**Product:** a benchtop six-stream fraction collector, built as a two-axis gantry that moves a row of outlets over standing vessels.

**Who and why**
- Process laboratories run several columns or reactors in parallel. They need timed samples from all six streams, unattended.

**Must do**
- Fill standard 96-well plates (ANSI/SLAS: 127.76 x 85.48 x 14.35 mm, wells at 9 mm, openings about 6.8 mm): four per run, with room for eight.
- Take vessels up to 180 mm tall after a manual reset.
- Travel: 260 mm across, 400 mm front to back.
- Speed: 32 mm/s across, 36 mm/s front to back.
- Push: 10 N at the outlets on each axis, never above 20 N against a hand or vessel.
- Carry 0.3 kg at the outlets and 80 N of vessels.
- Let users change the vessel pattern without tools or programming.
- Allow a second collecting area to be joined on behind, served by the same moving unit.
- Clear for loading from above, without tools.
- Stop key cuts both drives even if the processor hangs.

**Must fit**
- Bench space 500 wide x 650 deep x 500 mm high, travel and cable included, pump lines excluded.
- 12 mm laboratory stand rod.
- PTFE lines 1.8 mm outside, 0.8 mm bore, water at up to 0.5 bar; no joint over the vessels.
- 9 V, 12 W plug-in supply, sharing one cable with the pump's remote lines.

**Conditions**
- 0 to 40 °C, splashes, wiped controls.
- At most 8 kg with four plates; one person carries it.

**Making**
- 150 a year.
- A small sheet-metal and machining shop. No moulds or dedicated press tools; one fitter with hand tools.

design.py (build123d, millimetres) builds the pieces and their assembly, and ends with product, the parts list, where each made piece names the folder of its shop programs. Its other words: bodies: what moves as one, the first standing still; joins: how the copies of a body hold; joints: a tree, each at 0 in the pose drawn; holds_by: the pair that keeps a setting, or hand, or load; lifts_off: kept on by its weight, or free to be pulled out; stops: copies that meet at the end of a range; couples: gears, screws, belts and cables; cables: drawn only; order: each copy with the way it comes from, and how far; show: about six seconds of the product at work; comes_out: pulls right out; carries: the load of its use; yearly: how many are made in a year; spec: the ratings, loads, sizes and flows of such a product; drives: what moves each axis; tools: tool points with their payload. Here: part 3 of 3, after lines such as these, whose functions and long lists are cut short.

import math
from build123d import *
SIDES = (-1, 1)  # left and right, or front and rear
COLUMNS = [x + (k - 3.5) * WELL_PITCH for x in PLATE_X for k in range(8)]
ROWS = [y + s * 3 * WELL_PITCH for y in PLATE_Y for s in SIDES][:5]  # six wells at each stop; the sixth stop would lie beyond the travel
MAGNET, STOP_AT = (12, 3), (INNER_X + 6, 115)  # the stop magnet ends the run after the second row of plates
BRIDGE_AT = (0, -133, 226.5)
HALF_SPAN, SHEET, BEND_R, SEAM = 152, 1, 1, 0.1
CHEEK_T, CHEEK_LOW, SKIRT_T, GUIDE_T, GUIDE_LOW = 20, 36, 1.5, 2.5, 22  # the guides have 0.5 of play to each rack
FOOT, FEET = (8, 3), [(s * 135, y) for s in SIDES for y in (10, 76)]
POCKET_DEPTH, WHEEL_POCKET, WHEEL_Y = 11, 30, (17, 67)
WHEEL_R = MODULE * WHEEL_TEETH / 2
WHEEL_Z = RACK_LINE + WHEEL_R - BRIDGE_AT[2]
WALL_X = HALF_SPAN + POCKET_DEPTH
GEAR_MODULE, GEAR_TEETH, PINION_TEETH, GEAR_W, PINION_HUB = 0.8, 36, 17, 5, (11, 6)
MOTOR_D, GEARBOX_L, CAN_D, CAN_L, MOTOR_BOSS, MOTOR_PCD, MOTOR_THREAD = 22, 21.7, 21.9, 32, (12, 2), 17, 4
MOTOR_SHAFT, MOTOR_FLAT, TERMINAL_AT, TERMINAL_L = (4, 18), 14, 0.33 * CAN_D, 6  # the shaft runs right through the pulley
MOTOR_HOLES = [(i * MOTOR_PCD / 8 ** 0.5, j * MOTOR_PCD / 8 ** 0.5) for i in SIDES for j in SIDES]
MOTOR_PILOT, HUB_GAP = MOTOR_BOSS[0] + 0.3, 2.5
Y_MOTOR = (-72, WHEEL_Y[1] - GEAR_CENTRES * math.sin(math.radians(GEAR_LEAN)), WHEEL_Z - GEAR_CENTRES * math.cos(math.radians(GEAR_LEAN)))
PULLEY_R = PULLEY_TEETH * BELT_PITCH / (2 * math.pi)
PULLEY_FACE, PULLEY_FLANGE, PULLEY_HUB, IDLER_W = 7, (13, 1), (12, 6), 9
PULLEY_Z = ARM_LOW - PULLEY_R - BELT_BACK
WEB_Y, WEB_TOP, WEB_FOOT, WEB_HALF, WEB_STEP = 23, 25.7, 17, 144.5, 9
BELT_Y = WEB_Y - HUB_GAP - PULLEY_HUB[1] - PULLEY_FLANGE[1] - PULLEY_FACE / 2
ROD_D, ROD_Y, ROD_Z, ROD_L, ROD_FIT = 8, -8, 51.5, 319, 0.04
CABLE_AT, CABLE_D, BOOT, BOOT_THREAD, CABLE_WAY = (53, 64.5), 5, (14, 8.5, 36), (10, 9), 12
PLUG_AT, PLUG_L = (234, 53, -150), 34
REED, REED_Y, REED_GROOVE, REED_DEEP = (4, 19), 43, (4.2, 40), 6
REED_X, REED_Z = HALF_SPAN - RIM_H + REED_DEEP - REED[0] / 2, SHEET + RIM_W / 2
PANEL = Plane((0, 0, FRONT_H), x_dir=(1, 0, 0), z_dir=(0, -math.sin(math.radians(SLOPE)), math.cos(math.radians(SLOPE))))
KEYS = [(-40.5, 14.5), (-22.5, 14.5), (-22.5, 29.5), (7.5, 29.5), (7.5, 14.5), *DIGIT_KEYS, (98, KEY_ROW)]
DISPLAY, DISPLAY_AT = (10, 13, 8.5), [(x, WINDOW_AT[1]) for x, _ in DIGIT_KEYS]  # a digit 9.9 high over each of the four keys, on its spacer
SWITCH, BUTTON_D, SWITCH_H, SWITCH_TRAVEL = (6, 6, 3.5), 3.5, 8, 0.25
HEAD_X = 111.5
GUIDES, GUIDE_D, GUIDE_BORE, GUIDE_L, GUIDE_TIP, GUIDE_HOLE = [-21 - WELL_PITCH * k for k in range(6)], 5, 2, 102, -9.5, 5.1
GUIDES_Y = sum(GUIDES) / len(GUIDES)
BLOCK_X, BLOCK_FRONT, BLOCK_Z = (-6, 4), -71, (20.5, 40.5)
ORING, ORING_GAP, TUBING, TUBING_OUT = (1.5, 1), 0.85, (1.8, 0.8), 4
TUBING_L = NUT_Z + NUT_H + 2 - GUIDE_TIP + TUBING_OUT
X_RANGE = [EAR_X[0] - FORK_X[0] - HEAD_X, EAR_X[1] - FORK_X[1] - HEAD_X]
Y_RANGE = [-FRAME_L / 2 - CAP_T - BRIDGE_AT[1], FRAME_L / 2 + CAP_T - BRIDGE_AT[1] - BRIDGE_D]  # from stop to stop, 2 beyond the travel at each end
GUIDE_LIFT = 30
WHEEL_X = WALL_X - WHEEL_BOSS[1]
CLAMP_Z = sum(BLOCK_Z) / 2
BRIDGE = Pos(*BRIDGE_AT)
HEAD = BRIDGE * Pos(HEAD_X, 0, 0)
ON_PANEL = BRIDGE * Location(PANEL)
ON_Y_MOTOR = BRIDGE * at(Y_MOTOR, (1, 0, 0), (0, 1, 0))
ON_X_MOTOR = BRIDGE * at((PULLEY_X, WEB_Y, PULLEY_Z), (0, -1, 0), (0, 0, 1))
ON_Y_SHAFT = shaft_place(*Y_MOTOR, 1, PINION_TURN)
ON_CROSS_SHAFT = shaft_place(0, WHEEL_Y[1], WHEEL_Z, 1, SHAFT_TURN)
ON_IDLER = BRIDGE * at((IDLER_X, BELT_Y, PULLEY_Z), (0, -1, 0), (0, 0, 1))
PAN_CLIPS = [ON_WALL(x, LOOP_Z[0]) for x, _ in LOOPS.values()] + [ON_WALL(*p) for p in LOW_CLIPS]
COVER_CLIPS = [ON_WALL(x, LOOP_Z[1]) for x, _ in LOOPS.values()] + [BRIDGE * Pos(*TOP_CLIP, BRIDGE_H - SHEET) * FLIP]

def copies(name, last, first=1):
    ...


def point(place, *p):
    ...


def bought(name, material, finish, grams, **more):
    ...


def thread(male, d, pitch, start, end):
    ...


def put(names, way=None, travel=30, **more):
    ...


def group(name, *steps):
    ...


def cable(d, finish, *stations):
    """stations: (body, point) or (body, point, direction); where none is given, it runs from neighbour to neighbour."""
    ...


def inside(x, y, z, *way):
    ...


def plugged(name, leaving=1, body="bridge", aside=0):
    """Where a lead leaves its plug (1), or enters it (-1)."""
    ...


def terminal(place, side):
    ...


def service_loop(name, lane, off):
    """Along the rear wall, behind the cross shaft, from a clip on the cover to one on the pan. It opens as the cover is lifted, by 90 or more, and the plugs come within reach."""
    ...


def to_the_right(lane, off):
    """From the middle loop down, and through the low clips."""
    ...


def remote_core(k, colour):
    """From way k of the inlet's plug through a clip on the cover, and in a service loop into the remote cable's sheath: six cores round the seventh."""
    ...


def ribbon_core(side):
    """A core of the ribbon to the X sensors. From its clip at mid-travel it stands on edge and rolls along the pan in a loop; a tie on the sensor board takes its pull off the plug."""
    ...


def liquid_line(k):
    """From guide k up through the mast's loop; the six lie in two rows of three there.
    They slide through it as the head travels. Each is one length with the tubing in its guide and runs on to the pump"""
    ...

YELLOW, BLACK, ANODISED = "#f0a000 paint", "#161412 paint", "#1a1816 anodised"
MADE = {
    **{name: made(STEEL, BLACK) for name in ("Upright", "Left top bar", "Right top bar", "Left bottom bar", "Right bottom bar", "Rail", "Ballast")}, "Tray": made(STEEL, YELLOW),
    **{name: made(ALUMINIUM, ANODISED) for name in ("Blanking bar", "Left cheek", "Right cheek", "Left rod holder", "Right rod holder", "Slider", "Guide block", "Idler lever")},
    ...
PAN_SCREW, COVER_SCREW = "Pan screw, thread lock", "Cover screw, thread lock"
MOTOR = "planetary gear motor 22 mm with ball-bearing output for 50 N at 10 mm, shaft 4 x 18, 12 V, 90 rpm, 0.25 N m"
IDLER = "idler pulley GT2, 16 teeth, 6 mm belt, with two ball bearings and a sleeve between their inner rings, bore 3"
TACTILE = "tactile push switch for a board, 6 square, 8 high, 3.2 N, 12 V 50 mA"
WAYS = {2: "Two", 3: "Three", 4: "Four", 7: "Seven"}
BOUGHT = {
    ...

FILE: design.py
    "Clinch nut": {"bought": "CLINCH M3"}, "Stop magnet": {"bought": "MAGNET 12x3"}, "Mast magnet": {"bought": "MAGNET 20x4"}, "Rubber foot": {"bought": "FOOT 8x3"},
    "O-ring": {"bought": "ORING 1.5x1", "material": "rubber FKM"},
    "Mat": bought("anti-slip mesh mat 302 x 452, cut from the roll", "HDPE", "#d9cbb2 plastic", 58),
    "Well plate": bought("96-well microplate, ANSI/SLAS", "PS", "clear", 45, prop=True),
    "Y strip": bought("flexible strip magnet 12 x 0.6, marked with coding lines", "ferrite magnet", "black plastic", 12),
    "X strip": bought("flexible strip magnet 13 x 0.6, marked with coding lines", "ferrite magnet", "black plastic", 7.5),
    "Motor": bought(MOTOR, "zinc steel", "grey zinc steel", 48),
    "Gearbox": bought(MOTOR, "steel and zinc", "steel", 32.5, threads=[thread(False, 2.5, 0.45, [*p, 0], [*p, -MOTOR_THREAD]) for p in MOTOR_HOLES]),
    "Motor shaft": bought(MOTOR, "steel C45", "steel", 2.5),
    "Pulley": bought("timing pulley GT2, 16 teeth, 6 mm belt, bore 4", "aluminium 6061", ANODISED, 3.2, threads=[thread(False, 3, 0.5, *[[d / 2, 0, BELT_Y - WEB_Y + HUB_GAP + PULLEY_HUB[1] / 2] for d in (MOTOR_SHAFT[0], PULLEY_HUB[0])])]),
    "Idler": bought(IDLER, "aluminium 6061", ANODISED, 3), "Idler bearing": bought(IDLER, "steel", "blackened steel", 0.5),
    "Idler shim": bought("shim for the inner ring of a miniature bearing, 3 x 4.2 x 0.5", "stainless steel", "stainless steel", 0.03),
    "Belt": bought("timing belt GT2, 2 mm pitch, 6 wide, endless, 600 long", "rubber", "black rubber", 4.5, flexible=True),
    "Slider bush": bought("wrapped composite bush 8 x 10 x 10", "mild steel strip with sintered bronze and PTFE lining", "tin-plated steel", 2.1),
    "Key switch": bought(TACTILE, "PA6", "black plastic", 0.25), "Switch button": bought(TACTILE, "acetal", "grey plastic", 0.07),
    "Ribbon clip": bought("self-adhesive clip for a flat cable, 10 x 10", "PA6", "white plastic", 0.2),
    "Lead clip": bought("self-adhesive cable clip, 10 x 10, for leads to 7 x 4", "PA6", "white plastic", 0.25),
    "Ribbon tie": bought("cable tie 2.4 x 100, nylon, cut off at its head", "PA6", "black plastic", 0.1),
    "Run lamp": bought("LED 3 mm green, 20 mA, on a 4.5 mm spacer", "epoxy", "#3c4a1c plastic", 0.2),
    "Mode lamp": bought("LED 3 mm yellow, 20 mA, on a 4.5 mm spacer", "epoxy", "#6e5a20 plastic", 0.2),
    "Display": bought("LED display SC39-11, one digit 9.9 high, common cathode, on a 1.5 mm spacer", "epoxy", "grey plastic", 1.2),
    "Line sensor": bought("reflective optical position sensor CNY70", "PC", "black plastic", 0.7),
    **{f"{word}-way socket": bought(f"JST PH header S{n}B-PH-K, {n} ways, 2 A", "PA6", "white plastic", 0.1 * n) for n, word in WAYS.items()},
    **{f"{word}-way plug": bought(f"JST PH plug PHR-{n}, keyed, 2 A", "PA6", "white plastic", 0.1 * n) for n, word in WAYS.items()},
    "Reed switch": bought("reed switch in a sleeve 4 x 19, with two leads", "ABS", "black plastic", 0.6),
    "Cable boot": bought("screw-in strain relief M10x1 with bend protection, clamps a 5 mm cable", "PA6", "black plastic", 4, threads=[thread(True, BOOT_THREAD[0], 1, [0, 0, 0], [0, 0, -BOOT_THREAD[1]])]),
    "Remote plug": bought("round cable plug, 6 pins and shield, 3 A: 9 V supply and remote lines", "zinc alloy, nickel plated", "black plastic", 13),
    "Tubing": bought("PTFE tubing 1.8 x 0.8, the end that lies in the guide", "PTFE", "#e6dccb plastic", 0.5),
}

X, Y, Z = [1, 0, 0], [0, 1, 0], [0, 0, 1]
NX, NY, NZ = [-1, 0, 0], [0, -1, 0], [0, 0, -1]
OUT, BEHIND = list(PANEL.z_dir), list(-PANEL.z_dir)
CONNECTORS = {"Main board-1": [*copies("Two-way socket", 3), "Three-way socket-1", "Four-way socket-1", "Seven-way socket-1"], "X sensor board-1": ["Four-way socket-2"], "Y sensor board-1": ["Three-way socket-2"]}
ON_BOARDS = {"Main board-1": [*copies("Key switch", len(KEYS)), "Run lamp-1", *copies("Mode lamp", 2), *copies("Display", len(DISPLAY_AT))], "X sensor board-1": copies("Line sensor", 2), "Y sensor board-1": ["Line sensor-3"]}
plug_of = lambda socket: socket.replace("socket", "plug")
fitted = lambda board: [board, *ON_BOARDS[board], *CONNECTORS[board], *map(plug_of, CONNECTORS[board])]
WELDED = [(f"{side} top bar-1", f"{side} bottom bar-1", copies("Upright", 2 * k, 2 * k - 1), f"Rail-{k}") for k, side in ((1, "Left"), (2, "Right"))]
PLATES, GUIDE_NUMBERS, KEY_NUMBERS = copies("Well plate", 4), range(1, len(GUIDES) + 1), range(1, len(KEYS) + 1)
ON_PAN, ON_COVER = copies("Lead clip", len(PAN_CLIPS)), copies("Lead clip", len(PAN_CLIPS + COVER_CLIPS), len(PAN_CLIPS) + 1)
WHEEL_RATIO = -math.degrees(1 / WHEEL_R)


def frame_steps(k, out, back):
    top, bottom, posts, rail = WELDED[k - 1]
    return [put(bottom), put(posts, Z), put(top, Z), put(rail, Z), put(f"Rack-{k}", Z), put(copies("Rack screw", 7 * k, 7 * k - 6), out),
            put(f"Blanking bar-{2 * k - 1}", NY, 50), put(f"Blanking bar-{2 * k}", Y, 50), put([f"Blanking set screw-{k}", f"Blanking screw-{k}"], out),
            *([put(copies("Rod clamp", 2), out), put(copies("Clamp fixing screw", 4), back), put(copies("Rod clamp screw", 2), out), put("Y strip-1", back)] if k == 1 else [put("Stop magnet-1", NZ)])]


def cheek_steps(k, name, inward):
    return [put(name), group(f"idle wheel {k}", put(f"Stub axle-{k}"), put(f"Idle wheel-{k}", [-v for v in inward])), put(f"@idle wheel {k}", inward)]


def board_steps(board, face, more=()):
    return [put(board), put([*ON_BOARDS[board], *CONNECTORS[board], *more], face)]


def over(column, row):
    """The axes' values that bring the outlets over a column of wells at one of the bridge's stops."""
    return {"X": round(COLUMNS[column] - HEAD_X, 2), "Y": round(ROWS[row] - GUIDES_Y - BRIDGE_AT[1], 2)}


screw_way = lambda place: list(Plane(place).x_dir)
product = {
    "name": "Six-stream fraction collector gantry robot",
    "yearly": 150,
    "pieces": {**{name: {"folder": name.lower().replace(" ", "_"), **entry} for name, entry in MADE.items()}, **BOUGHT},
    "bodies": {
        "base": [*copies("Upright", 4), *copies("Rack", 2)],
        "bridge": ["Pan-1", "Ballast-1", *copies("Ballast screw", 2), "Cover-1", "Left cheek-1", "Right cheek-1", *copies(PAN_SCREW, 9), *copies(COVER_SCREW, 4), "Left rod holder-1", "Right rod holder-1",
                   *copies("Holder screw", 4), "X rod-1", *copies("Bearing outer ring", 2), *copies("Stub axle", 2), "Motor bracket-1", "X chassis-1", *copies("Clinch nut", 5), *copies("Gearbox", 2), *copies("Motor", 2),
                   *copies("Motor screw", 8), "Idler bearing-1", *copies("Idler shim", 2), "Idler screw-1", "Idler lever-1", "Tension screw-1", "Lock screw-1", "Belt-1",
                   "Strip guide-1", "Strip holder-1", "X strip-1", *copies("Glide", 2), *copies("Rubber foot", len(FEET)), *ON_PAN, *ON_COVER, "Overlay-1", "Top foil-1",
                   "Display window-1", "Ribbon clip-1", *copies("Standoff", 5), *copies("Board screw", 5), *fitted("Main board-1"), *fitted("Y sensor board-1"),
                   *copies("Y sensor screw", 2), "Reed switch-1", "Cable boot-1", "Remote plug-1", "Mast foot-1", "Mast magnet-1", "Mast wire-1"],  # the plug hangs free on its cable
        "cross shaft": ["Cross shaft-1", *copies("Drive wheel", 2), "Shaft gear-1", *copies("Set screw", 3), *copies("Bearing inner ring", 2)],
        "left idle wheel": ["Idle wheel-1"], "right idle wheel": ["Idle wheel-2"], "idler": ["Idler-1"],
        "Y motor": ["Motor shaft-1", "Motor pinion-1", "Set screw-4"], "X motor": ["Motor shaft-2", "Pulley-1", "Set screw-5"],
        "head": ["Slider-1", *copies("Slider bush", 2), "Arm-1", *copies("Arm screw", 2), "Belt clamp-1", *copies("Belt clamp screw", 2), *fitted("X sensor board-1"),
                 *copies("X sensor screw", 2), "Ribbon tie-1", "Guide block-1", *copies("Block screw", 2), *copies("Clamp screw", 6)],
        **{f"guide {k}": [f"{name}-{k}" for name in ("Guide tube", "Fixing nut", "O-ring", "Tubing")] for k in GUIDE_NUMBERS},
        **{f"key {k}": [f"Key-{k}", f"Switch button-{k}"] for k in KEY_NUMBERS},  # a key only lies on its button, captive under the top foil
    },
    "joins": [
        *[[bar, post, "weld"] for top, bottom, posts, _ in WELDED for bar in (top, bottom) for post in posts],  # TIG, ground flush
        *[[rail, top, "weld"] for top, _, _, rail in WELDED],  # stitched along the outside
        ["Mat-1", "Tray-1", "rests"], *[[plate, "Mat-1", "rests"] for plate in PLATES],
        ["Y strip-1", "Left top bar-1", "magnet"], ["Stop magnet-1", "Right top bar-1", "magnet"], ["X strip-1", "Strip holder-1", "magnet"], ["Mast magnet-1", "Cover-1", "magnet"],
        ["Mast magnet-1", "Mast foot-1", "glue"], ["Mast wire-1", "Mast foot-1", "glue"], ["Overlay-1", "Cover-1", "glue"], ["Display window-1", "Overlay-1", "glue"],
        ["Reed switch-1", "Right cheek-1", "glue"], ["Ribbon clip-1", "Pan-1", "glue"], ["Strip holder-1", "Right cheek-1", "snap"],
        ["Top foil-1", "Overlay-1", "glue"], ["Ribbon tie-1", "X sensor board-1", "tie"], ["Glide-1", "Left rod holder-1", "press"], ["Glide-2", "Right rod holder-1", "press"],
        *[[stuck, "Pan-1", "glue"] for stuck in ON_PAN + copies("Rubber foot", len(FEET))], *[[clip, "Cover-1", "glue"] for clip in ON_COVER],
        ["Stub axle-1", "Left cheek-1", "press"], ["Stub axle-2", "Right cheek-1", "press"],
        *[[ring, "Cross shaft-1", "press"] for ring in copies("Bearing inner ring", 2)],
        *[[bush, "Slider-1", "press"] for bush in copies("Slider bush", 2)],
        *[[standoff, "Cover-1", "press"] for standoff in copies("Standoff", 5)],  # clinched: the sheet flows into a groove under the head
        *[[nut, plate, "press"] for nut, plate in zip(copies("Clinch nut", 5), ["X chassis-1"] * 3 + ["Motor bracket-1"] * 2)],  # clinched likewise
        *[[part, board, "solder"] for board in ON_BOARDS for part in ON_BOARDS[board] + CONNECTORS[board]],
        *[[plug_of(socket), socket, "press"] for sockets in CONNECTORS.values() for socket in sockets],
        *[[f"O-ring-{k}", f"Tubing-{k}", "clamp"] for k in GUIDE_NUMBERS],  # the nut squeezes the ring onto the tubing
    ],
    "joints": [
        {"name": "Y", "type": "slide", "on": "base", "moves": "bridge", "at": point(BRIDGE, 0, sum(WHEEL_Y) / 2, WHEEL_Z - WHEEL_R), "axis": Y, "range": Y_RANGE,
         "lifts_off": True},  # it stands on the racks by its weight; where coupling bars replace the blanking bars and their stops, it runs on to the next base
        {"name": "X", "type": "slide", "on": "bridge", "moves": "head", "at": point(HEAD, 0, ROD_Y, ROD_Z), "axis": X, "range": X_RANGE},
        *[{"name": name, "type": "hinge", "on": "bridge", "moves": name, "at": where, "axis": axis} for name, where, axis in (
            ("cross shaft", point(ON_CROSS_SHAFT, 0, 0, 0), X), ("Y motor", point(ON_Y_MOTOR, 0, 0, 0), X), ("X motor", point(ON_X_MOTOR, 0, 0, 0), Y), ("idler", point(ON_IDLER, 0, 0, 0), Y),
            ("left idle wheel", point(BRIDGE, -WHEEL_X, WHEEL_Y[0], WHEEL_Z), X), ("right idle wheel", point(BRIDGE, WHEEL_X, WHEEL_Y[0], WHEEL_Z), X))],
        *[{"name": f"height {k}", "type": "slide", "on": "head", "moves": f"guide {k}", "at": point(HEAD, 0, GUIDES[k - 1], CLAMP_Z), "axis": Z, "range": [0, GUIDE_LIFT],
           "comes_out": True, "holds_by": [f"Clamp screw-{k}", f"Guide tube-{k}"]} for k in GUIDE_NUMBERS],  # with the tray low a guide also goes down, to its nut
        *[{"name": f"key {k}", "type": "slide", "on": "bridge", "moves": f"key {k}", "at": point(ON_PANEL, *KEYS[k - 1], 0), "axis": BEHIND, "range": [0, SWITCH_TRAVEL]} for k in KEY_NUMBERS],
    ],
    "stops": [*[{"joint": "X", "at": end, "between": ["Arm-1", "X chassis-1"]} for end in X_RANGE],
              *[{"joint": "Y", "at": end, "between": ["Pan-1", bar]} for end, bar in zip(Y_RANGE, copies("Blanking bar", 2))]],
    "couples": [
        {"follows": "cross shaft", "drive": "Y", "ratio": WHEEL_RATIO, "between": ["Drive wheel-1", "Rack-1"]},
        {"follows": "left idle wheel", "drive": "Y", "ratio": WHEEL_RATIO, "between": ["Idle wheel-1", "Rack-1"]},
        {"follows": "right idle wheel", "drive": "Y", "ratio": WHEEL_RATIO, "between": ["Idle wheel-2", "Rack-2"]},
        {"follows": "Y motor", "drive": "cross shaft", "ratio": -GEAR_TEETH / PINION_TEETH, "between": ["Motor pinion-1", "Shaft gear-1"]},
        {"follows": "X motor", "drive": "X", "ratio": math.degrees(1 / PULLEY_R), "between": ["Pulley-1", "Belt clamp-1"], "belt": "Belt-1"},
        {"follows": "idler", "drive": "X motor", "between": ["Idler-1", "Pulley-1"], "belt": "Belt-1"},
    ],
    # At 9 V the motors give 63 rpm, and at the drivers' limit 0.08 N m: Y stalls at 12 N. The bridge weighs 22 N, 46 behind its glides, and its ballast 4.5 N, 101 behind them. If an outlet, 41.5 below the pitch line,
    # meets a vessel, the loaded bridge can settle on the glides with its drive wheels 0.7 up, of 3 in mesh. From there they climb at 21.1 N, or at 19.7 N with the rated load: the motor stalls first.
    "drives": [{"joint": "Y", "by": ["Motor-1", "Motor shaft-1"], "rated": 10, "peak": 12, "speed": 36},
               {"joint": "X", "by": ["Motor-2", "Motor shaft-2"], "rated": 10, "peak": 15, "speed": 32}],
    "tools": [{"on": "Guide block-1", "at": point(HEAD, 0, GUIDES_Y, BLOCK_Z[0]), "payload_kg": 0.3}],
    "carries": [{"on": ["Tray-1"], "newtons": 80}],

    # Rail 9 V, 1.3 A: from the external plug-in supply by the remote cable, through a 1.5 A fuse and a diode.
    # Motor rail 9 V, 0.33 A: from that rail through the transistor Q4. It feeds both DRV8871 bridges, each limited to 0.16 A.
    # Rail 5 V, 0.25 A: from an AP63205 step-down converter on the main board. It feeds processor, stop latch, display driver and sensors.
    # Y motor: bridge U4, plug J2, two wires. X motor: bridge U5, plug J3, two wires. No brakes, no fan.
    # Y line sensor: analogue input of the processor, plug J4, three wires. X line sensors: two more, plug J5, four-way ribbon. Reed switch: processor input, plug J6.
    # The processor learns each sensor's span from black to white on the end marks, and follows its black as it runs. A line fills about half of a sensor's view:
    # it counts from 20 % of the span over that black, and ends under 10 %.
    # Stop key: it clears the latch U6, which opens Q4 and so cuts both drives without the processor. They stay off until the key is let go and the processor sets the latch anew.
    "cables": [
        *[remote_core(k, colour) for k, colour in enumerate(("blue", "green", "white", "red", "brown", "yellow", "black"))],
        cable(CABLE_D, "black rubber", inside(WALL_X, *CABLE_AT, X), inside(HALF_SPAN + CHEEK_T + BOOT[2], *CABLE_AT, X),
              inside(225, CABLE_AT[0], 44), inside(231, CABLE_AT[0], -8), inside(*PLUG_AT[:2], PLUG_AT[2] + PLUG_L, NZ)),
        *[cable(1, colour, plugged("Y motor", aside=s), inside(-102, 57, 68.5 + 0.6 * s), inside(-138, 71, 65 + 0.6 * s, Y), *service_loop("left", -1.9 + 0.6 * s, 1),
                inside(-138.5 + 0.7 * s, 69 + 5 * s, 23.5, NY), inside(-135, Y_MOTOR[1] + s * TERMINAL_AT + 0.5, Y_MOTOR[2]), terminal(ON_Y_MOTOR, s)) for s, colour in zip(SIDES, ("blue plastic", "red plastic"))],
        *[cable(1, colour, plugged("X motor", aside=s), inside(-56, 70, 66 + 0.6 * s), *service_loop("middle", -1.9 + 0.6 * s, 2.6), *to_the_right(1.9 - 0.6 * s, 2.6),
                inside(128, 82.5, PULLEY_Z + s * TERMINAL_AT - 4), terminal(ON_X_MOTOR, s)) for s, colour in zip(SIDES, ("blue plastic", "red plastic"))],
        cable(2, "grey plastic", plugged("Y sensor"), inside(-114, 55, 71), inside(-141, 70, 69, Y), *service_loop("left", 1.5, 1.2), inside(-142, 72, 19, NY), inside(-137.5, 56, 34, Z),
              inside(-143.3, 55, 40, NX), plugged("Y board", -1)),
        cable(2, "grey plastic", plugged("reed"), inside(6, 58, 71.5), inside(-34, 64, 72), inside(-46, 73, 70, Y), *service_loop("middle", 1.5, 2.6), *to_the_right(-1.5, 2.6),
              inside(136, 77, REED_Z), inside(141.5, 64, REED_Z), inside(REED_X - 0.5, REED_Y + REED[1] / 2, REED_Z, (0.4, -1, 0))),
        *[ribbon_core(side) for side in (-3, -1, 1, 3)],
        *[liquid_line(k) for k in range(len(GUIDES))],
    ],
    "order": [
        group("left frame", *frame_steps(1, NX, X)), group("right frame", *frame_steps(2, X, NX)),
        put("Tray-1"), put("Cross member-1", NY), put("Cross member-2", Y), put(["@left frame"], Z, 140), put(["@right frame"], Z, 140),
        put(copies("Frame screw", 2), NX), put(copies("Frame screw", 4, 3), X), put("Mat-1", Z), *[put(plate, Z) for plate in PLATES],
        group("bridge",
              group("X drive", put("X chassis-1"), put(copies("Clinch nut", 3), Z, 5), put(["Gearbox-2", "Motor-2", "Motor shaft-2"], Y), put(copies("Motor screw", 8, 5), NY), put("Pulley-1", NY), put("Set screw-5", Z),
                    group("idler", put("Idler screw-1"), put("Idler shim-1", Y), put(["Idler-1", "Idler bearing-1"], Y), put("Idler shim-2", Y), put("Idler lever-1", Y)),
                    put("@idler", NY), put("Belt-1", in_place="wound"), put("Tension screw-1", Z), put("Lock screw-1", Y),
                    group("arm", put("Arm-1"), group("X sensors", *board_steps("X sensor board-1", Y), put("Four-way plug-2", NZ), put("Ribbon tie-1", in_place="tied")), put("@X sensors", Y), put(copies("X sensor screw", 2), Y)),
                    put("@arm", Z), put("Belt clamp-1", NY), put(copies("Belt clamp screw", 2), Z)),
              group("Y drive", put("Motor bracket-1"), put(copies("Clinch nut", 5, 4), Z, 5), put(["Gearbox-1", "Motor-1", "Motor shaft-1"], NX), put(copies("Motor screw", 4), X), put("Motor pinion-1", X), put("Set screw-4", screw_way(ON_Y_SHAFT))),
              group("cross shaft", put("Cross shaft-1"), put("Shaft gear-1", NX, 150), put("Drive wheel-1", NX), put("Drive wheel-2", X), put(copies("Set screw", 3), screw_way(ON_CROSS_SHAFT)),
                    *[put([f"Bearing outer ring-{k}", f"Bearing inner ring-{k}"], way) for k, way in ((1, NX), (2, X))]),
              group("left cheek", *cheek_steps(1, "Left cheek-1", X), group("Y sensor", *board_steps("Y sensor board-1", NX), put("Three-way plug-2", Z)), put("@Y sensor", X), put(copies("Y sensor screw", 2), X)),
              group("right cheek", *cheek_steps(2, "Right cheek-1", NX), put("Reed switch-1", NX), put("Cable boot-1", X)),
              put("Pan-1"), put("Ballast-1", Y), put(copies("Ballast screw", 2), NY), put("Ribbon clip-1", Z), put(ON_PAN, NY, 10), put(copies("Rubber foot", len(FEET)), NZ),
              put("@X drive", Z, 60), put(copies(PAN_SCREW, 7, 5), NZ), put("@Y drive", Z, 60), put(copies(PAN_SCREW, 9, 8), NZ),
              put("@left cheek", NX), put(copies(PAN_SCREW, 2), NZ), put("@cross shaft", path=[[25, 0, 0], [0, 0, 60]]), put("Strip guide-1", path=[[12, 0, 0], [0, 0, 60]]),
              put("@right cheek", X, 40), put(copies(PAN_SCREW, 4, 3), NZ),
              group("cover", put("Cover-1"), put(copies("Standoff", 5), OUT), put("Overlay-1", OUT), put("Top foil-1", OUT), put("Display window-1", BEHIND), put(ON_COVER[:-1], NY, 10), put(ON_COVER[-1], NZ, 10),
                    *[put(copies("Key", len(KEYS))[k::2], BEHIND, 10) for k in (0, 1)],
                    group("main board", *board_steps("Main board-1", OUT, copies("Switch button", len(KEYS))), put([plug_of(s) for s in CONNECTORS["Main board-1"][:-1]], list(PANEL.y_dir)), put("Seven-way plug-1", X)),
                    put("@main board", BEHIND, 60), put(copies("Board screw", 5), BEHIND)),
              put("@cover", Z, 60), put(copies(COVER_SCREW, 4), Y),
              group("rod", put("Slider-1"), put("Slider bush-1", NX), put("Slider bush-2", X), put("X rod-1", X, 330),
                    *[step for k, side, way in ((1, "Left", NX), (2, "Right", X)) for step in (group(f"holder {k}", put(f"{side} rod holder-1"), put(f"Glide-{k}", NZ)), put(f"@holder {k}", way))]),
              put("@rod", NY), put(copies("Holder screw", 4), NY), put(copies("Arm screw", 2), NZ),  # the holders are set with a feeler gauge under the glides
              put("Guide block-1", NY, 40), put(copies("Block screw", 2), NZ),
              group("strip", put("Strip holder-1"), put("X strip-1", NY)), put("@strip", X, 350), put("Remote plug-1", NZ)),
        put("@bridge", Z, 80),  # squarely, the same number of teeth from the end on both racks
        put(copies("Guide tube", 6), Z, 60), put(copies("Clamp screw", 6), NX),
        put(copies("O-ring", 6), Z), put(copies("Fixing nut", 6), Z), put(copies("Tubing", 6), Z, 120),
        group("mast", put("Mast foot-1"), put("Mast magnet-1", NZ), put("Mast wire-1", Z)), put("@mast", Z),
    ],
    "show": [{"move": over(0, 0), "seconds": 1.5}, *[{"move": over(k, 0), "seconds": 0.4} for k in (1, 2, 3)], {"move": over(-1, 0), "seconds": 1.5},
             {"move": over(-1, 1), "seconds": 1}, *[{"move": over(k, 1), "seconds": 0.4} for k in (-2, -3)], {"move": over(0, 1), "seconds": 1.2},
             {"move": {"Y": STOP_AT[1] - BRIDGE_AT[1] - REED_Y}, "seconds": 1.5},
             {"move": {"X": 0, "Y": 0}, "seconds": 1.5}],
    "spec": {"size": [None, 500, None], "grams": 7600, "volts": 9, "watts": 12, "celsius": [0, 40],
             "flows": [{"of": "water", "bar": 0.5, "bore": TUBING[1], "in": point(HEAD, 0, y, GUIDE_TIP - TUBING_OUT + TUBING_L - 1), "out": point(HEAD, 0, y, GUIDE_TIP - TUBING_OUT + 1)} for y in GUIDES]},
}
